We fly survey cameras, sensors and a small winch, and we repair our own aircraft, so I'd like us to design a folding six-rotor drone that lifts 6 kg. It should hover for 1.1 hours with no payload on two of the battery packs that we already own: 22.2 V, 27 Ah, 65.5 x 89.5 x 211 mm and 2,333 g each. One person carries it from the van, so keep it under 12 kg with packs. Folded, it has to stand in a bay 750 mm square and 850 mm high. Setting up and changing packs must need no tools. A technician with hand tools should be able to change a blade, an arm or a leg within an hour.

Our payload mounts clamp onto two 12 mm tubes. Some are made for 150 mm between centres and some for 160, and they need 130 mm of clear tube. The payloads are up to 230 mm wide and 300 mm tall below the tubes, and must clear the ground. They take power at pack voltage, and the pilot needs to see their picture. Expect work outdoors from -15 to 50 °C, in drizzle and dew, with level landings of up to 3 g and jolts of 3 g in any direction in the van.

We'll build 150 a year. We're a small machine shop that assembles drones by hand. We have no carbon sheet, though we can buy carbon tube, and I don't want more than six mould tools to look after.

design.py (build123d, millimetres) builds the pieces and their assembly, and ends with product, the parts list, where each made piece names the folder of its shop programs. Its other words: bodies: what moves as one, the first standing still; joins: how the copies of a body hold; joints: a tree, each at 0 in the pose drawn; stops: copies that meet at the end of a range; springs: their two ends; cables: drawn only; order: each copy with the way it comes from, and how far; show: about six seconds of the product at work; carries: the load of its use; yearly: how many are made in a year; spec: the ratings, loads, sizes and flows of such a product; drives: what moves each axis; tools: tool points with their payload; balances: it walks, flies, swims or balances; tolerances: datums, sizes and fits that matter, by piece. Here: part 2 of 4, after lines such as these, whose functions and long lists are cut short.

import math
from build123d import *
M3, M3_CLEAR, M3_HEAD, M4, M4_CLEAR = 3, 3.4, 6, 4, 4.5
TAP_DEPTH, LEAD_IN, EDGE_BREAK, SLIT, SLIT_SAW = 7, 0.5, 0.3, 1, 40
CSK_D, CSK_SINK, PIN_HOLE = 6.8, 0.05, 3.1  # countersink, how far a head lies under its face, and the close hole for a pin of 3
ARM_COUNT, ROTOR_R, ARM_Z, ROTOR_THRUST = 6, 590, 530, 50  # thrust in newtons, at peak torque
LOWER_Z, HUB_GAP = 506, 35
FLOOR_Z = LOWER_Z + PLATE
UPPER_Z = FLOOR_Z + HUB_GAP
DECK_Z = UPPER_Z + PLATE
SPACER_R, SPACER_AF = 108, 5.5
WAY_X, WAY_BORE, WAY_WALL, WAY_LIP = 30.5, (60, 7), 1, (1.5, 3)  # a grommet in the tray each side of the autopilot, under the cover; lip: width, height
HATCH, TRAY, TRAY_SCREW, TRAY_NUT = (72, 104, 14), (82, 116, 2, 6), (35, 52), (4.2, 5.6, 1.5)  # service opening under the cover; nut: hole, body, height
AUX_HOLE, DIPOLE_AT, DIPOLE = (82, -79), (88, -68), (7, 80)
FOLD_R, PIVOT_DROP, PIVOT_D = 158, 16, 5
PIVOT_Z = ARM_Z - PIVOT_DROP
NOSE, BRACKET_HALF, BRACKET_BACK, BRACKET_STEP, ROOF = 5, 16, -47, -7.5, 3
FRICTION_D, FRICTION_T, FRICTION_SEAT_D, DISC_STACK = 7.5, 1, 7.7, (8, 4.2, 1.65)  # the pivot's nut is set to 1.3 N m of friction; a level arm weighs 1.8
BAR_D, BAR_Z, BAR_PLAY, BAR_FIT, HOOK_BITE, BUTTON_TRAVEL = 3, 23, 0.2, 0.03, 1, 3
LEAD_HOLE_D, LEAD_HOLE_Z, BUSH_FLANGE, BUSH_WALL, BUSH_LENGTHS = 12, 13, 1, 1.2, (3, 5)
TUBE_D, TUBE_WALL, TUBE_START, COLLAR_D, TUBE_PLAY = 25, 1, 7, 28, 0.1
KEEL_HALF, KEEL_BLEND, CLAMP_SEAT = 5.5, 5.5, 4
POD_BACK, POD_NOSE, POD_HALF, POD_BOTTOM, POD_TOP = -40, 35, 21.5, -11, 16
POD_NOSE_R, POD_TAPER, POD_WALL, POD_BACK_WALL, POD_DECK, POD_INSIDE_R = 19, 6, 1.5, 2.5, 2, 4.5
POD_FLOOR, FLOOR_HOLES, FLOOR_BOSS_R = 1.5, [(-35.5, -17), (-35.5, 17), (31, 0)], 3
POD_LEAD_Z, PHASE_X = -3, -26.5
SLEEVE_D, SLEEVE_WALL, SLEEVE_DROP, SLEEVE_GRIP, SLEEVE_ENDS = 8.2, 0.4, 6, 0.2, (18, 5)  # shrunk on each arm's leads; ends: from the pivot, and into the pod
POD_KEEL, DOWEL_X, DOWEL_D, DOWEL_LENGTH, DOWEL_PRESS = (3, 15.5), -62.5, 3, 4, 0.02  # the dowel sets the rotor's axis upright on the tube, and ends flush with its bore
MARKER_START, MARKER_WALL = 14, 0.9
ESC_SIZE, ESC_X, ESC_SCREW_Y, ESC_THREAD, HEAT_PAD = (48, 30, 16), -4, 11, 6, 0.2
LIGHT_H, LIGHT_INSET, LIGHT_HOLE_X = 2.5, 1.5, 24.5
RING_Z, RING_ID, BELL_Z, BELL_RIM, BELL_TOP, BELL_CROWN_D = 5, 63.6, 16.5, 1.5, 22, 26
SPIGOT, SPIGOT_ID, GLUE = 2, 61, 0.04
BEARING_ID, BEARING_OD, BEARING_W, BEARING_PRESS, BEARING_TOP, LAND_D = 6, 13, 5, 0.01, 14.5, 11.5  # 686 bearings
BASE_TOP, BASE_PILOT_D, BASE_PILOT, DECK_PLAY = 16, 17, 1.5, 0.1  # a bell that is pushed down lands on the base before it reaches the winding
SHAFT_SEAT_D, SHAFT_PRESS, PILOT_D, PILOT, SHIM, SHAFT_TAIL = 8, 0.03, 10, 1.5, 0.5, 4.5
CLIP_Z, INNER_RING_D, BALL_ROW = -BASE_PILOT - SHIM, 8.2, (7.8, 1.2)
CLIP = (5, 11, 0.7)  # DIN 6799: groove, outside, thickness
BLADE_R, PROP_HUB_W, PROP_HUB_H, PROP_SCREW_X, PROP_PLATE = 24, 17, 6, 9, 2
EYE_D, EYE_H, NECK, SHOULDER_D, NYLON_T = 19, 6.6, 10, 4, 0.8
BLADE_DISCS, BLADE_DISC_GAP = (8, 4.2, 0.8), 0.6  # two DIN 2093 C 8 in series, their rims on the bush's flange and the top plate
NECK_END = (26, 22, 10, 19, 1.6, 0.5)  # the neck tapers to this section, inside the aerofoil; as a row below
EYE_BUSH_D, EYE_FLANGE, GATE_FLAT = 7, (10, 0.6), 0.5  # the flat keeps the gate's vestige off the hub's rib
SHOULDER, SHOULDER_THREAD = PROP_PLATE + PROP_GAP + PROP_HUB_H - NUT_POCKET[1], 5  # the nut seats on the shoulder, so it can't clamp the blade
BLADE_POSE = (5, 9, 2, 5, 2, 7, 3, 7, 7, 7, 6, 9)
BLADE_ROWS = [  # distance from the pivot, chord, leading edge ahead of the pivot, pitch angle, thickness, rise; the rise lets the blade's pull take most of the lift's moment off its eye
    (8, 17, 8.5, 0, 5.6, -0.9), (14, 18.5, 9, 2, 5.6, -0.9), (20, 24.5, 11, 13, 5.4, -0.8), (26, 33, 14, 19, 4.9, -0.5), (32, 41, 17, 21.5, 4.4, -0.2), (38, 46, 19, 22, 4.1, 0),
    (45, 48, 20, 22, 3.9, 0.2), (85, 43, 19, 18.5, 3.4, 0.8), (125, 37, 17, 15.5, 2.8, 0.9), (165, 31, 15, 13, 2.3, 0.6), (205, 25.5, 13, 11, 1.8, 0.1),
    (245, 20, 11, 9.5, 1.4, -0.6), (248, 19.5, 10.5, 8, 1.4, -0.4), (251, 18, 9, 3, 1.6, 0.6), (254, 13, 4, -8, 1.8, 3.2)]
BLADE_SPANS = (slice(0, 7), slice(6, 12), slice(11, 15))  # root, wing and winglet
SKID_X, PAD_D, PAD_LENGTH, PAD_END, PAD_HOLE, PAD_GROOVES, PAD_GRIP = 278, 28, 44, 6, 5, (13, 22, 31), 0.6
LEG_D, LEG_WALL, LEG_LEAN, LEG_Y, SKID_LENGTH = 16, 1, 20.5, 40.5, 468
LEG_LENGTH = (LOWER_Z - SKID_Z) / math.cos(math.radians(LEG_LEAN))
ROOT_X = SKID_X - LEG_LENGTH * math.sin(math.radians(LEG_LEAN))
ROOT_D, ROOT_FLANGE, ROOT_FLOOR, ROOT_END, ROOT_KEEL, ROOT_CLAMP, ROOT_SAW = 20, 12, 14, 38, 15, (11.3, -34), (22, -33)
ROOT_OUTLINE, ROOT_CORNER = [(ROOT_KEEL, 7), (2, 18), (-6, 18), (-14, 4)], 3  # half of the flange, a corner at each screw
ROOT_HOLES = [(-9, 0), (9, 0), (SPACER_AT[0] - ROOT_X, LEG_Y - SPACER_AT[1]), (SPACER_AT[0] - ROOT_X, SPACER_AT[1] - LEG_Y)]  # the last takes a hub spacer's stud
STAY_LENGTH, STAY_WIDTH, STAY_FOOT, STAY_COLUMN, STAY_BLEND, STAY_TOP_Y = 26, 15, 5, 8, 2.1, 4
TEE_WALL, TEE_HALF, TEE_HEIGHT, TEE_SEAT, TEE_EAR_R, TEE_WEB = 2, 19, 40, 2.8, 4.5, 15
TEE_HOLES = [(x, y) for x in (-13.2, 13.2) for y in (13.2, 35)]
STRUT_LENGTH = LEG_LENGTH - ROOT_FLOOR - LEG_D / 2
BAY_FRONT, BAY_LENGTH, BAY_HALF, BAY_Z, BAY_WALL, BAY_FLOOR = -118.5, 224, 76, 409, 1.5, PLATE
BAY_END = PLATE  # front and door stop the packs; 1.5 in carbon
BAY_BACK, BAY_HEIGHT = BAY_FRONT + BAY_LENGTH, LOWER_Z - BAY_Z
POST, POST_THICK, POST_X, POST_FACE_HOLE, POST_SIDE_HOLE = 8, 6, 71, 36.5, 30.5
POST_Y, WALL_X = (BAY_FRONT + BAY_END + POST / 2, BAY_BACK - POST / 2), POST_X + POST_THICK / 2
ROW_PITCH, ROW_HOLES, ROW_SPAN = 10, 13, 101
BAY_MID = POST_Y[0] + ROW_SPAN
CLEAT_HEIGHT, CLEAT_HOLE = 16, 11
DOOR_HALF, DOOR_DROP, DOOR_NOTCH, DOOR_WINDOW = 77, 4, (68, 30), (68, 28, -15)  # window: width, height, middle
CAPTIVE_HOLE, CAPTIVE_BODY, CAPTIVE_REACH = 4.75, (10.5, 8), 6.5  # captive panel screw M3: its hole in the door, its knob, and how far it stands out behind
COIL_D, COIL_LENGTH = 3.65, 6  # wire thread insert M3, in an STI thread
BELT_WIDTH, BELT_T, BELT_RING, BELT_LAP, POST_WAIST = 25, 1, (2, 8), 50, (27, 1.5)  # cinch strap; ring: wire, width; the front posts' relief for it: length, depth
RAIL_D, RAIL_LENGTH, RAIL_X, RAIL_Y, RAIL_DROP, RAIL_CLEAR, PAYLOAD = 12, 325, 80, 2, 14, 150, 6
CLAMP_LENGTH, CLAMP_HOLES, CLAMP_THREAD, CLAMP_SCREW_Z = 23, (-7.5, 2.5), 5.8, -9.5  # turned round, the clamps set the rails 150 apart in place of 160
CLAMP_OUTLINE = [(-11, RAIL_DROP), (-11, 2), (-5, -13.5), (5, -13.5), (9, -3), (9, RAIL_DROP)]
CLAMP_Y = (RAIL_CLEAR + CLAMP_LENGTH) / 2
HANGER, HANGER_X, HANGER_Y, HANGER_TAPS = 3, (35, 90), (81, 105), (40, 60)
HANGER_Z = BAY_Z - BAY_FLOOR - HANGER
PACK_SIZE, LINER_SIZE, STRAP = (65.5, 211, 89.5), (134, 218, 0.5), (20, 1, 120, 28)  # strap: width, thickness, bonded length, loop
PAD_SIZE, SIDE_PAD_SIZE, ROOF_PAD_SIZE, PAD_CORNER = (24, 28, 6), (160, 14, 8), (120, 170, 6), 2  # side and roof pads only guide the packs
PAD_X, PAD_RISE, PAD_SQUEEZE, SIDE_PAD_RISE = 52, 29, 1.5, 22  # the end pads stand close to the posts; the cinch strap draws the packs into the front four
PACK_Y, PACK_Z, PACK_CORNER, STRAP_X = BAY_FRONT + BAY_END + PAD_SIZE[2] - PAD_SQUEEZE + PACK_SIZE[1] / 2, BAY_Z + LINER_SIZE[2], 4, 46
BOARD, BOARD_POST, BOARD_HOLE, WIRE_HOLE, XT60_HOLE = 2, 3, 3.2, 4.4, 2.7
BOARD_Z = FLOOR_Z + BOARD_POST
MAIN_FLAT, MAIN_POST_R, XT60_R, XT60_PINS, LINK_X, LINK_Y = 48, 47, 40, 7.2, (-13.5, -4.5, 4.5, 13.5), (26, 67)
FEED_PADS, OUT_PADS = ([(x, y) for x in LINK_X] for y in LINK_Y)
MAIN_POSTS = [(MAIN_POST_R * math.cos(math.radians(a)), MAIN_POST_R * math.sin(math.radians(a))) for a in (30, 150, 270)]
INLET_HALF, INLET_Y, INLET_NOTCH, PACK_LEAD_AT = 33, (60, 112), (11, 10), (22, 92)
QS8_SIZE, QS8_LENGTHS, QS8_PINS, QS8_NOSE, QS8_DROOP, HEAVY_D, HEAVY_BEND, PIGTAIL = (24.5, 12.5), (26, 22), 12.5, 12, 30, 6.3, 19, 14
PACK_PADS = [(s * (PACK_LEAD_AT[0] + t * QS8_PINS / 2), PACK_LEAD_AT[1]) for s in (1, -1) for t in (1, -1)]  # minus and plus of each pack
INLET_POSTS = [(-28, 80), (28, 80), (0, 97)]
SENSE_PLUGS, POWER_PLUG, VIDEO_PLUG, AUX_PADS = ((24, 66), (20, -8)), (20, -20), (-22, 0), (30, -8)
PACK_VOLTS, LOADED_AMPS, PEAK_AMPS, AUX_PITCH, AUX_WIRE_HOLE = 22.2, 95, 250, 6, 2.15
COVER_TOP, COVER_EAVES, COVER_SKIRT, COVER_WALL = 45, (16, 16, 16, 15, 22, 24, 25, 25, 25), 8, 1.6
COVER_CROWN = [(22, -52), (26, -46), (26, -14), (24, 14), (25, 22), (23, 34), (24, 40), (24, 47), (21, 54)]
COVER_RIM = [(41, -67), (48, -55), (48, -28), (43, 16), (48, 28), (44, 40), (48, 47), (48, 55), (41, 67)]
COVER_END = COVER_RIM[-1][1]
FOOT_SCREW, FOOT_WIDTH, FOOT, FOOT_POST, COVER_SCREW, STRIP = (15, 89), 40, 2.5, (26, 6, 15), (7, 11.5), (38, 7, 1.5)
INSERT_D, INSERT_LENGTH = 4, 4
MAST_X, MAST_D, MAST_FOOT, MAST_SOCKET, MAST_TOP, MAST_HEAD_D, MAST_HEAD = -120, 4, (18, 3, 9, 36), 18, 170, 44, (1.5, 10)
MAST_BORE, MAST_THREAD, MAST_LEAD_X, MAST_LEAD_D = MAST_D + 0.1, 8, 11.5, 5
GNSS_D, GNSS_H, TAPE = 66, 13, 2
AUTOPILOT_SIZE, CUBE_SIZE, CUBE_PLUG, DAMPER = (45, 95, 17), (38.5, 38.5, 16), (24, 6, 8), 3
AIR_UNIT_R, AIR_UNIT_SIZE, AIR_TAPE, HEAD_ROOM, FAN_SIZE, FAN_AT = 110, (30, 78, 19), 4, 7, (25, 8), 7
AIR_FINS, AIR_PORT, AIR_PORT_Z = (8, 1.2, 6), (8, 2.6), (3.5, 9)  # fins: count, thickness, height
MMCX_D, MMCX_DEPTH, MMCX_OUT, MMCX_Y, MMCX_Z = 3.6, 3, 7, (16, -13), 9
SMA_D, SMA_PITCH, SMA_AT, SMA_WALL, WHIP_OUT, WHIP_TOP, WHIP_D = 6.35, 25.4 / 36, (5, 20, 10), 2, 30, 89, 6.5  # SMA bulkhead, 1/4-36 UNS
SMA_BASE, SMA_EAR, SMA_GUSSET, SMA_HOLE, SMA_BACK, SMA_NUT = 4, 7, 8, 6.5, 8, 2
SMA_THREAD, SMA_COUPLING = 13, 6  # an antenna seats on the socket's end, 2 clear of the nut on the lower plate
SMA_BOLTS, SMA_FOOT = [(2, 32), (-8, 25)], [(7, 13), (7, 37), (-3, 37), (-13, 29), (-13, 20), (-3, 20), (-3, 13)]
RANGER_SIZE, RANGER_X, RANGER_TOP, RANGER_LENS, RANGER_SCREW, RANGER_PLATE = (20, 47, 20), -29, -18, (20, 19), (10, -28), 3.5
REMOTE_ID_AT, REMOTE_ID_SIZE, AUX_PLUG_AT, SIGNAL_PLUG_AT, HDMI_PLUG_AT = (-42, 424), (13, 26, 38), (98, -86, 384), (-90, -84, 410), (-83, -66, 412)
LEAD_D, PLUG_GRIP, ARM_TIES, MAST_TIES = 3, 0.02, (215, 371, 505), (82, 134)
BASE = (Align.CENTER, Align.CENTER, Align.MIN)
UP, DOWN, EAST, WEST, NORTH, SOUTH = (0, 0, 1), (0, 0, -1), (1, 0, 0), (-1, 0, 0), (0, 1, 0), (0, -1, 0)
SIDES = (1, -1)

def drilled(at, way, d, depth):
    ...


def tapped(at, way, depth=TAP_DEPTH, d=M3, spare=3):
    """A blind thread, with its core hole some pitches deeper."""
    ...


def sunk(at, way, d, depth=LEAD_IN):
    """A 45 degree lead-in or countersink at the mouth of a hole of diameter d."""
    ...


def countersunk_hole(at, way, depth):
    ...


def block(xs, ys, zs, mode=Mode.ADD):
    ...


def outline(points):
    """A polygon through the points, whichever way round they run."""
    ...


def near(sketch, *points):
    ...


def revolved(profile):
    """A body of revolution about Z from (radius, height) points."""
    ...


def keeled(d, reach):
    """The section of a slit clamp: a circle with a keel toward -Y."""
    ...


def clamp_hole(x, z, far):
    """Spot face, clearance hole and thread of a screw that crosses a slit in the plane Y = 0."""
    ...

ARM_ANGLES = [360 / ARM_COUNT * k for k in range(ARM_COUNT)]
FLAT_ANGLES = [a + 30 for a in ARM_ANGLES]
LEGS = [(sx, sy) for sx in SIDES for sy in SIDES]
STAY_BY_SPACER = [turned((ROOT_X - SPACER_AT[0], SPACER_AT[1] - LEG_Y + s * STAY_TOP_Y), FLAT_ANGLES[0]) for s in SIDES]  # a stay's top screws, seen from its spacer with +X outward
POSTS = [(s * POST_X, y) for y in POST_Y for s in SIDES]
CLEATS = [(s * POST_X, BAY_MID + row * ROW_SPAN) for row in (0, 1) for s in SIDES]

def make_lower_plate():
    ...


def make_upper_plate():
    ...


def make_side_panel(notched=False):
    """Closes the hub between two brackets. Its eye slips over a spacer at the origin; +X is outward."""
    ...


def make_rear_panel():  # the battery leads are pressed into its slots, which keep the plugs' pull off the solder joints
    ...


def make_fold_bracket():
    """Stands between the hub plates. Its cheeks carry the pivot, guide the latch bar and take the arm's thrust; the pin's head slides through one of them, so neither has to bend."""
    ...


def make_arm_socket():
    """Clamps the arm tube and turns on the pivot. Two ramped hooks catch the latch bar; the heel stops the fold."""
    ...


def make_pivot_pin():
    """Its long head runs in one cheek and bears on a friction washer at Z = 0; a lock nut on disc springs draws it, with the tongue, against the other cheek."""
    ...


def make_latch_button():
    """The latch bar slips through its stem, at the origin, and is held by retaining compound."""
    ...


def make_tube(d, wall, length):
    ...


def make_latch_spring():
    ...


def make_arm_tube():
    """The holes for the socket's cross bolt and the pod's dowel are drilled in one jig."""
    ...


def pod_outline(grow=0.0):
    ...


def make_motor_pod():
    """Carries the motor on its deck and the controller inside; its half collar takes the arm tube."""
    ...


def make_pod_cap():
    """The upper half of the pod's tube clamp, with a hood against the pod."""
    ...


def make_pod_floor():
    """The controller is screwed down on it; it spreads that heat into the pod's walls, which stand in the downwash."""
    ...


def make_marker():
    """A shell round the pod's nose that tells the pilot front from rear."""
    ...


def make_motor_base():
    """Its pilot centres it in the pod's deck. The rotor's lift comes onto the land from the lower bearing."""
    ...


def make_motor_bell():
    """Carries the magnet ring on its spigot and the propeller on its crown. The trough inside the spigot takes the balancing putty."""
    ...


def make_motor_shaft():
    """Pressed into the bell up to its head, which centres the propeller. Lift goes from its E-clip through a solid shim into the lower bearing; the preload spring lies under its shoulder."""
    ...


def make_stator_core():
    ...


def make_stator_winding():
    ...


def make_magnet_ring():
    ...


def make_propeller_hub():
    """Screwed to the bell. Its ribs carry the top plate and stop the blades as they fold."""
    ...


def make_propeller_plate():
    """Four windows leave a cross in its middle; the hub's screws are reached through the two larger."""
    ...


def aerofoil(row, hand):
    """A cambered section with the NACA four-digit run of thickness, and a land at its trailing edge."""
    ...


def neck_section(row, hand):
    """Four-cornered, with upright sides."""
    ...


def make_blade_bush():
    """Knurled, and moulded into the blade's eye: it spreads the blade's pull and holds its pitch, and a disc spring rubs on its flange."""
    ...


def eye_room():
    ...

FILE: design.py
def make_blade(hand):
    """Lies along +X from its pivot. Hand 1 turns anticlockwise, seen from above. The neck runs out into the aerofoil without a step."""
    with BuildPart() as blade:
        for span in BLADE_SPANS:
            loft([aerofoil(row, hand) for row in BLADE_ROWS[span]])
        with BuildSketch():
            Circle(EYE_D / 2)
            Rectangle(NECK, EYE_D, align=(Align.MIN, Align.CENTER))
            with Locations((-EYE_D / 2, 0)):
                Rectangle(2 * GATE_FLAT, EYE_D, mode=Mode.SUBTRACT)
        extrude(amount=EYE_H / 2, both=True)
        loft([neck_section(row, hand) for row in ((NECK, EYE_D, EYE_D / 2, 0, EYE_H, 0), NECK_END)])
        add(eye_room(), mode=Mode.SUBTRACT)
    return blade.part


def make_blade_ccw():
    return make_blade(1)


def make_blade_cw():
    return make_blade(-1)


# ---------------------------------------------------------------- landing gear

ROOT_SEAT = Plane(Rot(0, LEG_LEAN, 0))


def make_leg_root():
    """Its slanted seat bears on the lower plate; the strut runs down -Z, and +X is outward."""
    with BuildPart() as root:
        with BuildSketch(Plane.XY.offset(-ROOT_FLANGE)) as flange:
            outline(ROOT_OUTLINE + [(x, -y) for x, y in ROOT_OUTLINE[::-1]])
            fillet(flange.vertices(), ROOT_CORNER)
        extrude(amount=2 * ROOT_FLANGE)
        split(bisect_by=ROOT_SEAT, keep=Keep.BOTTOM)
        extrude(Pos(0, 0, -ROOT_END) * Rot(0, 0, 90) * keeled(ROOT_D, ROOT_KEEL), ROOT_END - ROOT_FLANGE, dir=UP)
        drilled((0, 0, -ROOT_END), UP, LEG_D + TUBE_PLAY, ROOT_END - ROOT_FLOOR)
        sunk((0, 0, -ROOT_END), UP, LEG_D + TUBE_PLAY)
        clamp_hole(*ROOT_CLAMP, ROOT_D / 2)
        with BuildSketch(Plane.XZ):
            with Locations((ROOT_SAW[0], ROOT_SAW[1] - SLIT_SAW / 2)):
                SlotCenterToCenter(SLIT_SAW, SLIT_SAW, rotation=90)
        extrude(amount=SLIT / 2, both=True, mode=Mode.SUBTRACT)
        for x, y in ROOT_HOLES:
            tapped(ROOT_SEAT.from_local_coords((x, y)), -ROOT_SEAT.z_dir)
    return root.part


def make_leg_stay():
    """Stands between the hub plates over a leg root and shares two of its screws, so that both plates take the leg's moment."""
    with BuildPart() as stay:
        with BuildSketch(Plane.XZ) as side:
            Rectangle(STAY_LENGTH, STAY_FOOT, align=(Align.CENTER, Align.MIN))
            Rectangle(STAY_COLUMN, HUB_GAP, align=(Align.CENTER, Align.MIN))
            fillet(near(side, *[(s * STAY_COLUMN / 2, STAY_FOOT) for s in SIDES]), STAY_BLEND)
        extrude(amount=STAY_WIDTH / 2, both=True)
        for x, y in ROOT_HOLES[:2]:
            drilled((x, y, 0), UP, M3_CLEAR, STAY_FOOT)
        for s in SIDES:
            tapped((0, s * STAY_TOP_Y, HUB_GAP), DOWN)
    return stay.part


def make_leg_tee():
    """Joins a strut (along Y) to the skid (along X). One slit opens both bores, and four bolts draw it shut."""
    outer, (ear_x, ear_y) = LEG_D / 2 + TEE_WALL, TEE_HOLES[-1]
    with BuildPart() as tee:
        Cylinder(outer, 2 * TEE_HALF, rotation=(0, 90, 0))
        Cylinder(outer, TEE_HEIGHT, rotation=(-90, 0, 0), align=BASE)
        with BuildSketch():
            with Locations((0, ear_y)):
                SlotCenterToCenter(2 * ear_x, 2 * TEE_EAR_R)
            with Locations((0, TEE_HOLES[0][1] + TEE_EAR_R)):
                RectangleRounded(2 * (ear_x + TEE_EAR_R), TEE_HOLES[0][1] + TEE_EAR_R, TEE_EAR_R, align=(Align.CENTER, Align.MAX))
            with Locations((0, ear_y)):
                Rectangle(2 * TEE_WEB, ear_y - TEE_HOLES[0][1], align=(Align.CENTER, Align.MAX))
        extrude(amount=TEE_SEAT, both=True)
        drilled((-TEE_HEIGHT, 0, 0), EAST, LEG_D, 2 * TEE_HEIGHT)
        drilled((0, 0, 0), NORTH, LEG_D, 2 * TEE_HEIGHT)
        block((-TEE_HEIGHT, TEE_HEIGHT), (0, TEE_HEIGHT), (-SLIT / 2, SLIT / 2), Mode.SUBTRACT)
        for x, y in TEE_HOLES:
            drilled((x, y, -outer), UP, M3_CLEAR, 2 * outer)
    return tee.part


def make_skid_pad():
    """A ribbed rubber cup, pushed onto the skid's end; its closed end stands on Z = 0."""
    r, bore = PAD_D / 2, (LEG_D - PAD_GRIP) / 2
    grooves = [p for z in PAD_GROOVES for p in ((r, z - 1), (r - 0.8, z - 0.5), (r - 0.8, z + 0.5), (r, z + 1))]
    with BuildPart() as pad:
        with BuildSketch(Plane.XZ) as section:
            outline([(PAD_HOLE / 2, 0), (r, 0), *grooves, (r, PAD_LENGTH), (bore + 0.8, PAD_LENGTH), (bore, PAD_LENGTH - 0.8), (bore, PAD_END), (PAD_HOLE / 2, PAD_END)])
            fillet(near(section, (r, 0)), 4)
            fillet(near(section, (r, PAD_LENGTH)), 2)
        revolve(axis=Axis.Z)
    return pad.part


# ---------------------------------------------------------------- battery bay and rails

def make_panel(width, height, thickness, holes, d=M3_CLEAR):
    with BuildPart() as panel:
        with BuildSketch():
            RectangleRounded(width, height, 1)
            with Locations(*holes):
                Circle(d / 2, mode=Mode.SUBTRACT)
        extrude(amount=thickness)
    return panel.part


BAY_CENTRE = BAY_FRONT + BAY_LENGTH / 2
FACE_HOLES = [(sx * POST_X, sz * POST_FACE_HOLE) for sx in SIDES for sz in SIDES]
SIDE_CENTRE = BAY_CENTRE + BAY_END / 2
SIDE_HOLES = [(y - SIDE_CENTRE, s * POST_SIDE_HOLE) for y in POST_Y for s in SIDES]

CLEAT_SCREWS = [(y - SIDE_CENTRE, CLEAT_HOLE - BAY_HEIGHT / 2) for _, y in CLEATS[::2]]
BRACKET_FIXINGS = [(sx * x, BAY_MID + sy * ROW_SPAN - BAY_CENTRE) for sx, sy in LEGS for x in HANGER_TAPS]


def make_bay_floor():
    """Hangs on the four posts and on two cleats at each wall."""
    rows = [((k - ROW_HOLES // 2) * ROW_PITCH, BAY_MID + row * ROW_SPAN - BAY_CENTRE) for row in (-1, 0, 1) for k in range(ROW_HOLES)]
    with BuildPart() as floor:
        add(make_panel(2 * BAY_HALF, BAY_LENGTH, BAY_FLOOR, rows + [(x, y - BAY_CENTRE) for x, y in POSTS + CLEATS]))
        for x, y in BRACKET_FIXINGS:
            countersunk_hole((x, y, BAY_FLOOR), DOWN, BAY_FLOOR)
    return floor.part


def make_bay_side():
    return make_panel(BAY_LENGTH - BAY_END, BAY_HEIGHT, BAY_WALL, SIDE_HOLES + CLEAT_SCREWS)


def make_bay_front():
    return make_panel(2 * BAY_HALF, BAY_HEIGHT, BAY_END, FACE_HOLES)


def make_bay_door():
    """A second hold for the packs, behind their strap. Their leads leave through its notch, and the strap's end is seen through its window."""
    height = BAY_HEIGHT - 2 * DOOR_DROP
    with BuildPart() as door:
        add(make_panel(2 * DOOR_HALF, height, BAY_END, FACE_HOLES, CAPTIVE_HOLE))
        with BuildSketch():
            with Locations((0, height / 2)):
                RectangleRounded(DOOR_NOTCH[0], 2 * DOOR_NOTCH[1], 6)
            with Locations((0, DOOR_WINDOW[2])):
                RectangleRounded(*DOOR_WINDOW[:2], 6)
        extrude(amount=BAY_END, mode=Mode.SUBTRACT)
    return door.part


def make_bay_post(face_thread):
    with BuildPart() as post:
        Box(POST_THICK, POST, BAY_HEIGHT)
        for s in SIDES:
            tapped((0, 0, s * BAY_HEIGHT / 2), (0, 0, -s))
            drilled((0, -POST / 2, s * POST_FACE_HOLE), NORTH, face_thread, POST)
            drilled((-POST_THICK / 2, 0, s * POST_SIDE_HOLE), EAST, M3, POST_THICK)
    return post.part


def make_front_post():
    """Relieved toward both walls, so that the cinch strap passes round it; the left one stands upside down."""
    length, depth = POST_WAIST
    with BuildPart() as post:
        add(make_bay_post(M3))
        block((POST_THICK / 2 - depth, POST_THICK), (-POST, POST), (-length / 2, length / 2), Mode.SUBTRACT)
        block((-POST_THICK, POST_THICK), (-POST, depth - POST / 2), (-length / 2, length / 2), Mode.SUBTRACT)
    return post.part


def make_rear_post():
    """The door's screws run in locking steel inserts."""
    return make_bay_post(COIL_D)


def make_floor_cleat():
    """Ties the floor to a side wall; cut from the posts' bar."""
    with BuildPart() as cleat:
        Box(POST_THICK, POST, CLEAT_HEIGHT, align=BASE)
        tapped((0, 0, 0), UP)
        drilled((-POST_THICK / 2, 0, CLEAT_HOLE), EAST, M3, POST_THICK)
    return cleat.part


def make_hanger(hand):
    """A corner bracket under the bay floor; X and Y are counted from the floor's middle hole."""
    with BuildPart() as hanger:
        with BuildSketch():
            with Locations((hand * sum(HANGER_X) / 2, sum(HANGER_Y) / 2)):
                RectangleRounded(HANGER_X[1] - HANGER_X[0], HANGER_Y[1] - HANGER_Y[0], 2)
        extrude(amount=HANGER)
        for x in HANGER_TAPS:
            drilled((hand * x, ROW_SPAN, 0), UP, M3, HANGER)
        drilled((hand * POST_X, ROW_SPAN, 0), UP, M3_CLEAR, HANGER)
        for x in CLAMP_HOLES:
            countersunk_hole((hand * (RAIL_X + x), CLAMP_Y, HANGER), DOWN, HANGER)
    return hanger.part


def make_rail_bracket_a():
    return make_hanger(1)


def make_rail_bracket_b():
    return make_hanger(-1)


def make_rail_clamp():
    """The rail runs along Y through the origin."""
    with BuildPart() as clamp:
        with BuildSketch(Plane.XZ) as section:
            outline(CLAMP_OUTLINE)
            fillet(near(section, CLAMP_OUTLINE[1], CLAMP_OUTLINE[4]), 8)
            fillet(near(section, *CLAMP_OUTLINE[2:4]), 2)
            Circle(RAIL_D / 2, mode=Mode.SUBTRACT)
            Rectangle(SLIT, RAIL_DROP, align=(Align.CENTER, Align.MAX), mode=Mode.SUBTRACT)
        extrude(amount=CLAMP_LENGTH / 2, both=True)
        for s in SIDES:
            sunk((0, s * CLAMP_LENGTH / 2, 0), (0, -s, 0), RAIL_D)
        drilled((CLAMP_SEAT, 0, CLAMP_SCREW_Z), EAST, M3_HEAD, RAIL_D)
        drilled((0, 0, CLAMP_SCREW_Z), EAST, M3_CLEAR, RAIL_D)
        drilled((0, 0, CLAMP_SCREW_Z), WEST, M3, RAIL_D)
        for x in CLAMP_HOLES:
            tapped((x, 0, RAIL_DROP), DOWN, CLAMP_THREAD, spare=2)
    return clamp.part


def make_pad(length, width, thickness, corner=PAD_CORNER):
    with BuildPart() as pad:
        with BuildSketch():
            RectangleRounded(length, width, corner)
        extrude(amount=thickness)
    return pad.part


def make_pack_pad():
    return make_pad(*PAD_SIZE)


def make_side_pad():
    return make_pad(*SIDE_PAD_SIZE)


def make_roof_pad():
    return make_pad(*ROOF_PAD_SIZE)


def make_bay_liner():
    """A slick film over the floor and its screws, on which the packs slide."""
    return make_pad(*LINER_SIZE)


def make_autopilot_pad():
    return make_pad(AUTOPILOT_SIZE[0] - 4, AUTOPILOT_SIZE[1] - 6, DAMPER)


def make_air_unit_pad():
    """Its slot takes the heads of a spacer's screw and of a stay's two."""
    with BuildPart() as pad:
        add(make_pad(AIR_UNIT_SIZE[0] - 2, AIR_UNIT_SIZE[1] - 4, AIR_TAPE))
        heads = [(SPACER_R - AIR_UNIT_R + x, -y) for x, y in ((0, 0), *STAY_BY_SPACER)]
        with BuildSketch():
            for a, b in ((heads[0], heads[2]), (heads[2], heads[1])):
                SlotArc(Edge.make_line(a, b), HEAD_ROOM)
        extrude(amount=AIR_TAPE, mode=Mode.SUBTRACT)
    return pad.part


# ---------------------------------------------------------------- boards

def make_main_board():
    with BuildPart() as board:
        with BuildSketch():
            RegularPolygon(MAIN_FLAT, ARM_COUNT, major_radius=False, rotation=30)
            with Locations(*MAIN_POSTS):
                Circle(BOARD_HOLE / 2, mode=Mode.SUBTRACT)
            with Locations(*FEED_PADS):
                Circle(WIRE_HOLE / 2, mode=Mode.SUBTRACT)
            with Locations(AUX_PADS), GridLocations(1, AUX_PITCH, 1, 2):
                Circle(AUX_WIRE_HOLE / 2, mode=Mode.SUBTRACT)
            with PolarLocations(XT60_R, ARM_COUNT), GridLocations(1, XT60_PINS, 1, 2):
                Circle(XT60_HOLE / 2, mode=Mode.SUBTRACT)
        extrude(amount=BOARD)
    return board.part


INLET_OUTLINE = [(-INLET_HALF, INLET_Y[0]), (INLET_HALF, INLET_Y[0]), (INLET_HALF, INLET_Y[1]), (INLET_NOTCH[0] / 2, INLET_Y[1]), (INLET_NOTCH[0] / 2, INLET_Y[1] - INLET_NOTCH[1] + 1),
                 (INLET_NOTCH[0] / 2 - 1, INLET_Y[1] - INLET_NOTCH[1]), (1 - INLET_NOTCH[0] / 2, INLET_Y[1] - INLET_NOTCH[1]), (-INLET_NOTCH[0] / 2, INLET_Y[1] - INLET_NOTCH[1] + 1),
                 (-INLET_NOTCH[0] / 2, INLET_Y[1]), (-INLET_HALF, INLET_Y[1])]


def make_battery_board():
    with BuildPart() as board:
        with BuildSketch():
            outline(INLET_OUTLINE)
            with Locations(*INLET_POSTS):
                Circle(BOARD_HOLE / 2, mode=Mode.SUBTRACT)
            with Locations(*OUT_PADS, *PACK_PADS):
                Circle(WIRE_HOLE / 2, mode=Mode.SUBTRACT)
        extrude(amount=BOARD)
    return board.part


# ---------------------------------------------------------------- cover, mast and brackets

def cover_body(inset):
    def ring(half, heights, shrink):
        side = [(x - shrink, y - math.copysign(shrink * (1, 0.5, 0, 0, 0, 0, 0, 0.5, 1)[i], y), z) for i, ((x, y), z) in enumerate(zip(half, heights))]
        return Wire.make_polygon(side + [(-x, y, z) for x, y, z in side[::-1]])

    count = len(COVER_RIM)
    return Solid.make_loft([ring(COVER_RIM, [COVER_SKIRT - inset] * count, inset), ring(COVER_RIM, [z - inset / 2 for z in COVER_EAVES], inset),
                            ring(COVER_CROWN, [COVER_TOP - inset] * count, inset / 2)], ruled=True)


def make_cover():
    """A faceted hood over the autopilot, with two scoops in each flank, on four short legs; the leads pass under its skirt."""
    with BuildPart() as cover:
        add(cover_body(0))
        with BuildSketch():
            for sx, sy in LEGS:
                outline([(sx * x, sy * y) for x, y in ((33, COVER_END), COVER_RIM[-1], COVER_RIM[-2], COVER_RIM[-3], (44, COVER_RIM[-3][1]), (44, 54), (39, COVER_END - 4), (33, COVER_END - 4))])
        extrude(amount=COVER_SKIRT)
        add(cover_body(COVER_WALL), mode=Mode.SUBTRACT)
        for sx, sy in LEGS:
            drilled((sx * COVER_SCREW[0], sy * COVER_END, COVER_SCREW[1]), (0, -sy, 0), M3_CLEAR, 2 * COVER_WALL)
    return cover.part


def make_cover_foot():
    """Bolted to the upper plate; the cover's skirt is screwed to its post."""
    face = COVER_END - COVER_WALL
    with BuildPart() as foot:
        with BuildSketch():
            with Locations((0, face - FOOT_POST[1])):
                RectangleRounded(FOOT_WIDTH, FOOT_SCREW[1] + 6 - face + FOOT_POST[1], 3, align=(Align.CENTER, Align.MIN))
        extrude(amount=FOOT)
        block((-FOOT_POST[0] / 2, FOOT_POST[0] / 2), (face - FOOT_POST[1], face), (0, FOOT_POST[2]))
        for s in SIDES:
            drilled((s * FOOT_SCREW[0], FOOT_SCREW[1], 0), UP, M3_CLEAR, FOOT)
            drilled((s * COVER_SCREW[0], face, COVER_SCREW[1]), SOUTH, INSERT_D, FOOT_POST[1])
    return foot.part


def make_cover_strip():
    with BuildPart() as strip:
        with BuildSketch():
            SlotOverall(STRIP[0] + 2, STRIP[1] + 1)
            with Locations(*[(s * FOOT_SCREW[0], 0) for s in SIDES]):
                Circle(M3_CLEAR / 2, mode=Mode.SUBTRACT)
        extrude(amount=STRIP[2])
    return strip.part


MAST_FOOT_PROFILE = [(MAST_FOOT[0] / 2, MAST_FOOT[1]), (MAST_FOOT[2] / 2, MAST_FOOT[1] + 3), (MAST_FOOT[2] / 2, MAST_FOOT[3] - 2), (MAST_FOOT[2] / 2 - 1, MAST_FOOT[3])]
MAST_HEAD_PROFILE = [(3.5, -MAST_HEAD[1]), (8, -MAST_HEAD[0] - 1.5), (8, -MAST_HEAD[0]), (MAST_HEAD_D / 2, -MAST_HEAD[0])]


def make_mast_foot():
    with BuildPart() as foot:
        add(revolved([(0, 0), (MAST_FOOT[0] / 2, 0), *MAST_FOOT_PROFILE, (0, MAST_FOOT[3])]))
        drilled((0, 0, MAST_FOOT[3]), DOWN, MAST_BORE, MAST_SOCKET)
        tapped((0, 0, 0), UP, MAST_THREAD, M4)
    return foot.part


def make_mast_head():
    """Bonded on the mast's rod; the receiver sits on its top, at Z = 0."""
    with BuildPart() as head:
        add(revolved([(0, -MAST_HEAD[1]), *MAST_HEAD_PROFILE, (MAST_HEAD_D / 2, 0), (0, 0)]))
        drilled((0, 0, 0), DOWN, MAST_BORE, MAST_HEAD[1])
        drilled((MAST_LEAD_X, 0, 0), DOWN, MAST_LEAD_D, MAST_HEAD[0])
    return head.part


def make_antenna_bracket():
    """Held by two bolts of its own, clear of the frame's screws. The origin lies on a hub spacer; +X is outward."""
    x, y, z = SMA_AT
    with BuildPart() as bracket:
        with BuildSketch() as foot:
            outline(SMA_FOOT)
            fillet(near(foot, *SMA_FOOT[1:-1]), 2)
        extrude(amount=SMA_BASE)
        with BuildSketch(Plane.YZ.offset(x)):
            with Locations((y, z)):
                Circle(SMA_EAR)
                Rectangle(2 * SMA_EAR, z, align=(Align.CENTER, Align.MAX))
                Circle(SMA_D / 2 + 0.1, mode=Mode.SUBTRACT)
        extrude(amount=SMA_WALL)
        for s in SIDES:
            with BuildSketch(Plane.XZ.offset(s * (SMA_EAR - SMA_WALL / 2) - y)):
                outline([(x, SMA_BASE), (x, z), (x - SMA_GUSSET, SMA_BASE)])
            extrude(amount=SMA_WALL / 2, both=True)
        for at in SMA_BOLTS:
            drilled((*at, 0), UP, M3_CLEAR, SMA_BASE)
    return bracket.part


def make_rangefinder_bracket():
    """Shares the pod floor's two rear screws; in the pod's coordinates."""
    top, front = POD_BOTTOM - POD_FLOOR, RANGER_X + RANGER_SIZE[0] / 2
    with BuildPart() as bracket:
        block((POD_BACK, front + RANGER_PLATE), (-POD_HALF, POD_HALF), (top - RANGER_PLATE, top))
        block((front, front + RANGER_PLATE), (-POD_HALF + 5, POD_HALF - 5), (RANGER_SCREW[1] - 6, top))
        fillet(bracket.edges().filter_by(Axis.X).group_by(Axis.Z)[0], 4)
        for x, y in FLOOR_HOLES[:2]:
            drilled((x, y, top), DOWN, M3_CLEAR, RANGER_PLATE)
        for s in SIDES:
            drilled((front, s * RANGER_SCREW[0], RANGER_SCREW[1]), EAST, M3_CLEAR, RANGER_PLATE)
    return bracket.part

# ---------------------------------------------------------------- bought parts

def make_screw(head, d, length):
    """The head, from (radius, height) points, bears at Z = 0."""
    top, tip = max(z for _, z in head), 0.12 * d
    with BuildPart() as screw:
        add(revolved([(0, -length), (d / 2 - tip, -length), (d / 2, tip - length), *head, (0, top)]))
        with BuildSketch(Plane.XY.offset(top)):
            RegularPolygon(d / 3, 6, major_radius=False)
        extrude(amount=-d / 3, mode=Mode.SUBTRACT)
    return screw.part


def make_cap_screw(length):  # ISO 4762 M3
    return make_screw([(1.5, 0), (2.75, 0), (2.75, 2.7), (2.5, 3)], M3, length)


def make_button_screw(length, d=M3):  # ISO 7380
    return make_screw([(d * r, d * z) for r, z in ((0.5, 0), (0.95, 0), (0.95, 0.083), (0.75, 0.36), (0.42, 0.55))], d, length)


def make_countersunk_screw(length):  # ISO 10642 M3
    return make_screw([(1.5, -1.86), (3.36, 0)], M3, length)


def make_captive_screw():  # screw, spring and retainer are drawn as one
    """Its retainer bears on the door at Z = 0, and is flared in the door's hole."""
    (d, height), shank, tip = CAPTIVE_BODY, CAPTIVE_HOLE / 2 + PLUG_GRIP, -BAY_END - CAPTIVE_REACH
    return revolved([(0, tip), (M3 / 2, tip), (M3 / 2, 0.2 - BAY_END), (shank, 0.2 - BAY_END), (shank, 0), (d / 2 - 1.5, 0), (d / 2 - 1.5, 1), (d / 2, 1), (d / 2, height - 1), (d / 2 - 1, height), (0, height)])


def make_shoulder_screw():
    return make_screw([(1.5, -SHOULDER), (SHOULDER_D / 2, -SHOULDER), (SHOULDER_D / 2, 0), (3.5, 0), (3.5, 1.4), (3, 2)], M3, SHOULDER + SHOULDER_THREAD)


def make_lock_nut(d=M3):  # ISO 10511
    across, hexagon, height = {M3: (5.5, 2.4, 4), M4: (7, 3.2, 5)}[d]
    with BuildPart() as nut:
        with BuildSketch():
            RegularPolygon(across / 2, 6, major_radius=False)
        extrude(amount=hexagon)
        Cylinder(across / 2 - 0.15, height, align=BASE)
        Hole(d / 2)
    return nut.part


def make_broaching_nut():
    """Its knurled shank stands in the plate, above Z = 0."""
    hole, body, height = TRAY_NUT
    shank = hole / 2 + PLUG_GRIP
    return revolved([(M3 / 2, -height), (body / 2, -height), (body / 2, 0), (shank, 0), (shank, height), (M3 / 2, height)])


def make_pull_strap():
    """Bonded along the pack's top; its loop hangs down the end that faces the door. The pack's upper rear edge lies along X."""
    width, t, bonded, loop = STRAP
    with BuildPart() as strap:
        with BuildSketch(Plane.YZ):
            outline([(-bonded, 0), (0, 0), (0, -2 * t), (t, -2 * t), (t, t), (-bonded, t)])
            with Locations((2 * t, -loop / 2)):
                SlotOverall(loop + 2 * t, 4 * t, rotation=90)
                SlotOverall(loop, 2 * t, rotation=90, mode=Mode.SUBTRACT)
        extrude(amount=width / 2, both=True)
    return strap.part


def make_cinch_strap():
    """Runs round both front posts and behind both packs, where its end doubles back through a ring; in the frame's X and Y."""
    post, corner, (wire, ring) = (WALL_X - POST_WAIST[1], POST_Y[0] - POST / 2 + POST_WAIST[1]), (PACK_SIZE[0], PACK_Y + PACK_SIZE[1] / 2), BELT_RING
    side, back = [post, (post[0], POST_Y[0] + POST / 2), corner], corner[1] + BELT_T
    with BuildPart() as strap:
        with BuildSketch() as inside:
            outline(side + [(-x, y) for x, y in side[::-1]])
            fillet(inside.vertices().group_by(Axis.Y)[-1], PACK_CORNER)
        extrude(offset(inside.sketch, BELT_T, mode=Mode.PRIVATE), BELT_WIDTH / 2, both=True)
        block((-BELT_LAP / 2, BELT_LAP / 2), (back, back + BELT_T), (-BELT_WIDTH / 2, BELT_WIDTH / 2))
        block((BELT_LAP / 2, BELT_LAP / 2 + ring), (back - BELT_T, back + wire), (-BELT_WIDTH / 2 - wire, BELT_WIDTH / 2 + wire))
        extrude(inside.sketch, BELT_WIDTH, both=True, mode=Mode.SUBTRACT)
    return strap.part


def make_clip(groove, outside, thickness):  # DIN 6799
    with BuildPart() as clip:
        with BuildSketch():
            Circle(outside / 2)
            Circle(groove / 2, mode=Mode.SUBTRACT)
            Rectangle(outside, 0.82 * groove, align=(Align.MIN, Align.CENTER), mode=Mode.SUBTRACT)
        extrude(amount=thickness)
    return clip.part


def make_bearing_ring(seat_d, shoulder_d, play):  # the balls are drawn as a collar of the outer ring that runs in the inner ring's groove
    seat, shoulder, row = seat_d / 2, shoulder_d / 2, BALL_ROW[0] / 2 - play
    low, high = ((BEARING_W + s * (BALL_ROW[1] + 2 * play)) / 2 for s in (-1, 1))
    return revolved([(seat, 0), (shoulder, 0), (shoulder, low), (row, low), (row, high), (shoulder, high), (shoulder, BEARING_W), (seat, BEARING_W)])


def make_dowel(d, length):  # ISO 8734
    return revolved([(0, 0), (d / 2 - 0.3, 0), (d / 2, 0.3), (d / 2, length - 0.3), (d / 2 - 0.3, length), (0, length)])


def make_spacer():
    with BuildPart() as spacer:
        with BuildSketch():
            RegularPolygon(SPACER_AF / 2, 6, major_radius=False)
        extrude(amount=HUB_GAP)
        Cylinder(M3 / 2, 8, align=(Align.CENTER, Align.CENTER, Align.MAX))
        drilled((0, 0, HUB_GAP), DOWN, M3, 10)
    return spacer.part


def make_case(size, corner=2, edge=0.0):
    """The plain case of a bought unit, standing on Z = 0."""
    with BuildPart() as case:
        add(make_pad(*size, corner))
        if edge:
            chamfer(case.edges().group_by(Axis.Z)[-1], edge)
    return case.part


def make_controller():
    """Its switches lie on its aluminium base plate, at Z = 0."""
    with BuildPart() as esc:
        add(make_case(ESC_SIZE))
        with Locations((6, 0, ESC_SIZE[2])), GridLocations(1, 4, 1, 7):
            Box(28, 2, 6, mode=Mode.SUBTRACT)
        for s in SIDES:
            drilled((0, s * ESC_SCREW_Y, 0), UP, M3, ESC_THREAD)
    return esc.part


def make_heat_pad():
    return make_panel(*ESC_SIZE[:2], HEAT_PAD, [(0, s * ESC_SCREW_Y) for s in SIDES])


def make_light():
    """A flat lens under the pod's nose, notched round the floor's screw; in the pod's X and Y."""
    with BuildPart() as light:
        with BuildSketch():
            add(pod_outline(-LIGHT_INSET))
            with Locations((MARKER_START, 0)):
                Rectangle(-3 * POD_BACK, 3 * POD_HALF, align=(Align.MAX, Align.CENTER), mode=Mode.SUBTRACT)
        extrude(amount=LIGHT_H, dir=DOWN)
        chamfer(light.edges().group_by(Axis.Z)[0], 1)
        drilled((*FLOOR_HOLES[2], 0), DOWN, M3_HEAD + 1, LIGHT_H)
    return light.part


def make_autopilot():
    with BuildPart() as carrier:
        add(make_case(AUTOPILOT_SIZE, 3, 1))
        with Locations((0, 0, AUTOPILOT_SIZE[2])):
            Box(*CUBE_PLUG, mode=Mode.SUBTRACT)
    return carrier.part


def make_cube():
    with BuildPart() as cube:
        add(make_case(CUBE_SIZE, 3, 1.5))
        Box(CUBE_PLUG[0] + 2 * PLUG_GRIP, CUBE_PLUG[1] + 2 * PLUG_GRIP, CUBE_PLUG[2])
    return cube.part


def make_receiver():
    r = GNSS_D / 2
    return revolved([(0, 0), (r - 12, 0), (r - 1, 3), (r, 4), (r, GNSS_H - 3), (r - 1.5, GNSS_H - 2), (r - 16, GNSS_H), (0, GNSS_H + 0.5)])


def make_air_unit():
    """The fan blows down between its fins, which are open at both ends."""
    (wide, long, high), (count, fin, fin_h) = AIR_UNIT_SIZE, AIR_FINS
    pitch = (wide - fin) / (count - 1)
    with BuildPart() as unit:
        add(make_case(AIR_UNIT_SIZE, 1))
        with Locations((0, 0, high - fin_h)), GridLocations(pitch, 1, count - 1, 1):
            Box(pitch - fin, long, fin_h, align=BASE, mode=Mode.SUBTRACT)
        with Locations(*[(s * wide / 4, long / 2, z) for s in SIDES for z in AIR_PORT_Z]):
            Box(AIR_PORT[0], 6, AIR_PORT[1], mode=Mode.SUBTRACT)
        with Locations((wide / 2, 0, AIR_PORT_Z[1])), GridLocations(1, long / 3, 1, 3):
            Box(4, *AIR_PORT, mode=Mode.SUBTRACT)
        for y in MMCX_Y:
            drilled((-wide / 2, y, MMCX_Z), EAST, MMCX_D, MMCX_DEPTH)
    return unit.part


def make_coax_plug():
    """MMCX; it enters its socket below Z = 0."""
    r = MMCX_D / 2 + PLUG_GRIP
    return revolved([(0, -MMCX_DEPTH), (r, -MMCX_DEPTH), (r, 0), (r + 0.4, 0), (r + 0.4, MMCX_OUT / 2), (r - 0.5, MMCX_OUT / 2), (r - 0.5, MMCX_OUT), (0, MMCX_OUT)])


def make_dipole():
    """A rod antenna that screws onto an SMA socket; its mouth is at Z = 0."""
    r, length = DIPOLE[0] / 2, DIPOLE[1]
    return revolved([(SMA_D / 2, 0), (4.5, 0), (4.5, 11), (r, 13), (r - 0.5, length - 1), (r - 1.5, length), (0, length), (0, SMA_COUPLING), (SMA_D / 2, SMA_COUPLING)])


def make_fan():
    side, height = FAN_SIZE
    with BuildPart() as fan:
        add(make_case((side, side, height)))
        drilled((0, 0, 0), UP, side - 2, height)
        with PolarLocations(0, 2, 45, 180):
            Box(side, 1.2, 1, align=BASE)
        Cylinder(7, height, align=BASE)
        with Locations((0, 0, height / 2)), PolarLocations(9, 7):
            Box(6, 0.6, 5, rotation=(50, 0, 0))
        with Locations((0, 0, height)), GridLocations(side - 5, side - 5, 2, 2):
            Cylinder(1.9, 1.5, align=BASE)
    return fan.part


def make_hexagon(across, bore, height):
    with BuildPart() as hexagon:
        with BuildSketch():
            RegularPolygon(across / 2, 6, major_radius=False)
            Circle(bore / 2, mode=Mode.SUBTRACT)
        extrude(amount=height)
    return hexagon.part


def make_bulkhead():
    """SMA socket along Z; its collar bears on the wall at Z = 0."""
    with BuildPart() as socket:
        with Locations((0, 0, -SMA_BACK)):
            Cylinder(SMA_D / 2, SMA_BACK + SMA_THREAD, align=BASE)
        with Locations((0, 0, -2)):
            add(make_hexagon(8, SMA_D - 1, 2))
    return socket.part


def make_bush(length, hole=LEAD_HOLE_D, bore=LEAD_HOLE_D - 2 * BUSH_WALL):
    """Bonded in its hole, since the leads slide through it; its flange bears at Z = 0."""
    flange, r = hole / 2 + BUSH_FLANGE, (hole - GLUE) / 2
    return revolved([(bore / 2, BUSH_FLANGE), (flange, BUSH_FLANGE), (flange, 0), (r, 0), (r, 0.4 - length), (r - 0.4, -length), (bore / 2, -length)])


def make_tray_grommet():
    """Its lip stands up from Z = 0, and keeps water on the deck out of the hub."""
    with BuildPart() as grommet:
        for wall, height in ((WAY_WALL - GLUE / 2, -TRAY[2]), (WAY_WALL + WAY_LIP[0], WAY_LIP[1])):
            with BuildSketch():
                SlotOverall(*(size + 2 * wall for size in WAY_BORE), rotation=90)
                SlotOverall(*WAY_BORE, rotation=90, mode=Mode.SUBTRACT)
            extrude(amount=height)
    return grommet.part


def make_insert():
    return revolved([(M3 / 2, 0), (INSERT_D / 2, 0), (INSERT_D / 2, -INSERT_LENGTH), (M3 / 2, -INSERT_LENGTH)])


def make_whip():
    """Screws onto the socket along X, and stands up from its elbow."""
    x, z, mouth = WHIP_OUT, WHIP_TOP - SMA_AT[2], SMA_THREAD - SMA_COUPLING
    with BuildPart() as whip:
        with Locations(Plane((mouth, 0, 0), z_dir=EAST)):
            add(revolved([(SMA_D / 2, 0), (4.5, 0), (4.5, 11), (3.6, 13), (3.6, x - mouth), (0, x - mouth), (0, SMA_COUPLING), (SMA_D / 2, SMA_COUPLING)]))
        with Locations((x, 0, 0)):
            add(revolved([(0, -4.5), (WHIP_D / 2 + 0.6, -4.5), (WHIP_D / 2 + 0.6, 8), (WHIP_D / 2, 10), (WHIP_D / 2 - 0.4, z - 1.5), (WHIP_D / 2 - 1.5, z), (0, z)]))
    return whip.part


def make_display():
    with BuildPart() as display:
        add(make_case((26, 10, 18), 1))
        with Locations((0, 5, 10)):
            Box(22, 1, 11, mode=Mode.SUBTRACT)
    return display.part


def make_safety_switch():
    with BuildPart() as switch:
        add(make_case((14, 12, 7), 1))
        Cylinder(3.5, 11, align=BASE)
    return switch.part


def make_rangefinder():
    """In the pod's coordinates; two lenses look down."""
    (deep, wide, high), (d, length) = RANGER_SIZE, RANGER_LENS
    with BuildPart() as unit:
        with Locations((RANGER_X, 0, RANGER_TOP - high)):
            add(make_case(RANGER_SIZE))
        with BuildSketch(Plane.XY.offset(RANGER_TOP - high)):
            with Locations(*[(RANGER_X, s * (wide - d) / 2) for s in SIDES]):
                Circle(d / 2 - 0.2)
        extrude(amount=-length)
        block((RANGER_X - 2, RANGER_X + 2), (-d / 2, d / 2), (RANGER_TOP - high - length + 3, RANGER_TOP - high))
        for s in SIDES:
            drilled((RANGER_X, s * (wide - d) / 2, RANGER_TOP - high - length), UP, d - 5, 3)
            drilled((RANGER_X + deep / 2, s * RANGER_SCREW[0], RANGER_SCREW[1]), WEST, M3, TAP_DEPTH)
    return unit.part


def make_remote_id():
    """Lies against the bay's wall at X = 0, with its flat antenna toward -Z; it is mounted on its side, so that the antenna runs back above the payload rails."""
    deep, wide, high = REMOTE_ID_SIZE
    with BuildPart() as unit:
        with Locations(Plane.YZ):
            add(make_case((wide, high, deep), 2, 1))
        with Locations(Pos(deep - 3, 0, high / 2 - 4) * Rot(0, -4, 0)):
            Box(3, 23, 108, align=(Align.CENTER, Align.CENTER, Align.MAX))
    return unit.part


def make_plug(width, height, length, nose=0.0, mouth=0.0):  # the grip of its contacts is drawn on the shell
    """One half of an XT or QS plug along X, keyed by two cut corners: with a nose that enters, or a mouth that takes it."""
    def section(inset):
        w, top = width / 2 - inset, height - inset
        with BuildSketch(Plane.YZ) as keyed:
            outline([(-w, inset), (w - 2, inset), (w, inset + 2), (w, top - 2), (w - 2, top), (-w, top)])
        return keyed.sketch

    with BuildPart() as plug:
        extrude(section(0), length, dir=EAST)
        if nose:
            extrude(section(1 - PLUG_GRIP), length + nose, dir=EAST)
        if mouth:
            extrude(section(1), mouth, dir=EAST, mode=Mode.SUBTRACT)
    return plug.part


def make_tie(d):
    """A cable tie round a tube of diameter d on Z, and round a lead that lies against it on +X."""
    big, small = d / 2, LEAD_D / 2

    def loop(grow):
        lean = math.acos((big - small) / (big + small))
        with BuildSketch() as shape:
            Circle(big + grow)
            with Locations((big + small, 0)):
                Circle(small + grow)
            outline([(x + (r + grow) * math.cos(lean), s * (r + grow) * math.sin(lean)) for x, r, s in ((0, big, -1), (big + small, small, -1), (big + small, small, 1), (0, big, 1))])
        return shape.sketch

    with BuildPart() as tie:
        extrude(loop(0.8), 1.25, both=True)
        with Locations((big + LEAD_D + 1.5, 0, 0)):
            Box(2.6, 3.5, 3.5)
        extrude(loop(0), 2, both=True, mode=Mode.SUBTRACT)
    return tie.part


# ---------------------------------------------------------------- places

def facing(at, way=UP):
    return Plane(at, z_dir=way).location


ARMS = [Rot(0, 0, a) for a in ARM_ANGLES]
FLATS = [Rot(0, 0, a) for a in FLAT_ANGLES]
FOLDS = [arm * Pos(FOLD_R, 0, PIVOT_Z) for arm in ARMS]
PODS = [arm * Pos(ROTOR_R, 0, ARM_Z) for arm in ARMS]
MOTORS = [pod * Pos(0, 0, POD_TOP) for pod in PODS]
ROTORS = [motor * Rot(0, 0, 90) for motor in MOTORS]
PROPS = [rotor * Pos(0, 0, BELL_TOP) for rotor in ROTORS]
PIVOTS = [prop * Rot(0, 0, 90 - 90 * s) * Pos(BLADE_R, 0, 0) for prop in PROPS for s in SIDES]
BLADES = [pivot * Pos(0, 0, PROP_HUB_H + NYLON_T + EYE_H / 2) * Rot(0, 0, BLADE_POSE[i] * SIDES[i % 2]) for i, pivot in enumerate(PIVOTS)]
ROOTS = [Pos(sx * ROOT_X, sy * LEG_Y, LOWER_Z) * Rot(0, 0, 90 - 90 * sx) * Rot(0, -LEG_LEAN, 0) for sx, sy in LEGS]
TEES = [root * Pos(0, 0, -LEG_LENGTH) * Plane.YZ.location for root in ROOTS]
HANGERS = [(Pos(0, BAY_MID, HANGER_Z) * Rot(0, 0, turn), hand) for hand in SIDES for turn in (0, 180)]
CLAMPS = [place * Pos(hand * RAIL_X, CLAMP_Y, -RAIL_DROP) * Rot(0, 0, 90 - 90 * hand) for place, hand in HANGERS]
BAY_MID_Z = BAY_Z + BAY_HEIGHT / 2
DECK = Pos(0, 0, DECK_Z)
AIR_UNIT = FLATS[3] * Pos(AIR_UNIT_R, 0, DECK_Z)
ANTENNA = FLATS[5] * Pos(SPACER_R, 0, DECK_Z)
MAST = Pos(MAST_X, 0, DECK_Z)
XT60 = [arm * Pos(XT60_R, 0, BOARD_Z + BOARD) for arm in ARMS]
XT60_SIZE = (15.6, 8.2)
PIGTAIL_BEND = Pos(0, PACK_LEAD_AT[1] + HEAVY_BEND, BOARD_Z + BOARD)  # the battery leads rise from their board and bend round this, out through the rear panel
QS8 = [Pos(s * PACK_LEAD_AT[0], 0, 0) * PIGTAIL_BEND * Rot(-QS8_DROOP, 0, 0) * Pos(0, PIGTAIL, HEAVY_BEND) * Rot(0, 0, 90) * Rot(90 - 90 * s, 0, 0) for s in SIDES]
PACKS = [Pos(s * PACK_SIZE[0] / 2, PACK_Y, PACK_Z) for s in SIDES]
COAX_PLUGS = [AIR_UNIT * facing((-AIR_UNIT_SIZE[0] / 2, y, AIR_TAPE + MMCX_Z), WEST) for y in MMCX_Y]
AUTOPILOT = DECK * Pos(0, 0, TRAY[2])
SLEEVE_START, SLEEVE_END = Vector(FOLD_R + SLEEVE_ENDS[0], 0, ARM_Z - SLEEVE_DROP), Vector(ROTOR_R + POD_BACK + SLEEVE_ENDS[1], 0, ARM_Z + POD_LEAD_Z)
SLEEVE_LENGTH = (SLEEVE_END - SLEEVE_START).length
END_PADS = [(s * PAD_X, y, BAY_MID_Z + t * PAD_RISE) for y, rows in ((BAY_FRONT + BAY_END + PAD_SIZE[2], SIDES), (BAY_BACK, (-1,))) for t in rows for s in SIDES]  # four on the front, two on the door
ROD_START = MAST_FOOT[3] - MAST_SOCKET
RED, GREEN, RANGER = (4, 5), (1, 2), 5  # the arms that carry these, counted from 0

if __name__ == "__main__":
    cap8, cap10, cap12, cap14, cap30 = (make_cap_screw(n) for n in (8, 10, 12, 14, 30))
    button6, button8, button10, button12 = (make_button_screw(n) for n in (6, 8, 10, 12))
    sunk6, sunk8, sunk12 = (Pos(0, 0, -CSK_SINK) * make_countersunk_screw(n) for n in (6, 8, 12))
    nut, captive_screw, spacer, post_sleeve, insert = make_lock_nut(), make_captive_screw(), make_spacer(), make_tube(6, 1.4, BOARD_POST), make_insert()
    side_panel, bracket, socket, pin, button, spring = make_side_panel(), make_fold_bracket(), make_arm_socket(), make_pivot_pin(), make_latch_button(), make_latch_spring()
    bush, long_bush, deck_bush, tray_grommet = *(make_bush(length) for length in (*BUSH_LENGTHS, POD_DECK)), make_tray_grommet()
    grip_bush, sleeve, heat_pad = make_bush(POD_BACK_WALL, bore=SLEEVE_D - SLEEVE_GRIP), make_tube(SLEEVE_D, SLEEVE_WALL, SLEEVE_LENGTH), make_heat_pad()
    bar, dowel, tube, pivot_nut = make_dowel(BAR_D, 2 * BRACKET_HALF), make_dowel(DOWEL_D, DOWEL_LENGTH), make_arm_tube(), make_lock_nut(M4)
    friction_washer, disc_stack = make_tube(FRICTION_D, (FRICTION_D - PIVOT_D - 0.2) / 2, FRICTION_T), make_tube(DISC_STACK[0], (DISC_STACK[0] - DISC_STACK[1]) / 2, DISC_STACK[2])
    pod, cap, pod_floor, marker, controller, light = make_motor_pod(), make_pod_cap(), make_pod_floor(), make_marker(), make_controller(), make_light()
    base, bell, shaft, core, winding, ring = make_motor_base(), make_motor_bell(), make_motor_shaft(), make_stator_core(), make_stator_winding(), make_magnet_ring()
    inner_ring, outer_ring, shaft_clip = make_bearing_ring(BEARING_ID, INNER_RING_D, 0.03), make_bearing_ring(BEARING_OD, INNER_RING_D + 0.4, 0), make_clip(*CLIP)
    shim, preload_spring, blade_bush = make_tube(8, 0.95, SHIM), make_tube(INNER_RING_D, 0.9, BELL_Z - BEARING_TOP), make_blade_bush()
    hub, hub_plate, blade_ccw, blade_cw, shoulder_screw = make_propeller_hub(), make_propeller_plate(), make_blade_ccw(), make_blade_cw(), make_shoulder_screw()
    nylon_washer, blade_discs = make_tube(9, 2.35, NYLON_T), make_tube(BLADE_DISCS[0], (BLADE_DISCS[0] - BLADE_DISCS[1]) / 2, BLADE_DISCS[2])
    root, strut, tee, skid, skid_pad = make_leg_root(), make_tube(LEG_D, LEG_WALL, STRUT_LENGTH), make_leg_tee(), make_tube(LEG_D, LEG_WALL, SKID_LENGTH), make_skid_pad()
    front_post, rear_post, coil = make_front_post(), make_rear_post(), make_tube(COIL_D, (COIL_D - M3) / 2, COIL_LENGTH)
    bay_side, pack_pad, side_pad, pack = make_bay_side(), make_pack_pad(), make_side_pad(), make_case(PACK_SIZE, PACK_CORNER, 2)
    hanger_a, hanger_b, clamp, rail = make_rail_bracket_a(), make_rail_bracket_b(), make_rail_clamp(), make_tube(RAIL_D, 1, RAIL_LENGTH)
    foot, strip, arm_tie, mast_tie = make_cover_foot(), make_cover_strip(), make_tie(TUBE_D), make_tie(MAST_D)
    xt60_socket, xt60_plug = make_plug(*XT60_SIZE, 8, nose=7.4), make_plug(*XT60_SIZE, 16, mouth=7.6)
    qs8_socket = Pos(QS8_LENGTHS[0], 0, -QS8_SIZE[1] / 2) * Rot(0, 0, 180) * make_plug(*QS8_SIZE, QS8_LENGTHS[0], mouth=QS8_NOSE + 0.2)
    qs8_plug = Pos(sum(QS8_LENGTHS), 0, -QS8_SIZE[1] / 2) * Rot(0, 0, 180) * make_plug(*QS8_SIZE, QS8_LENGTHS[1], nose=QS8_NOSE)
    bulkhead, sma_nut, dipole, coax_plug = make_bulkhead(), make_hexagon(8, SMA_D, SMA_NUT), make_dipole(), make_coax_plug()
    cleat, strap, tray_nut = make_floor_cleat(), make_pull_strap(), make_broaching_nut()
    stay, plain_nut = make_leg_stay(), make_hexagon(5.5, M3, 2.4)  # nut: ISO 4032 M3
    bearing_seats = [motor * Pos(0, 0, z) for motor in MOTORS for z in (-BASE_PILOT, BEARING_TOP - BEARING_W)]
    assembly = Compound(children=[
        Pos(0, 0, LOWER_Z) * make_lower_plate(),  # Lower plate-1
        Pos(0, 0, UPPER_Z) * make_upper_plate(),  # Upper plate-1
        *[FLATS[k] * Pos(SPACER_R, 0, FLOOR_Z) * side_panel for k in (0, 2, 3, 4, 5)],  # Side panel
        FLATS[1] * Pos(SPACER_R, 0, FLOOR_Z) * make_rear_panel(),  # Rear panel-1
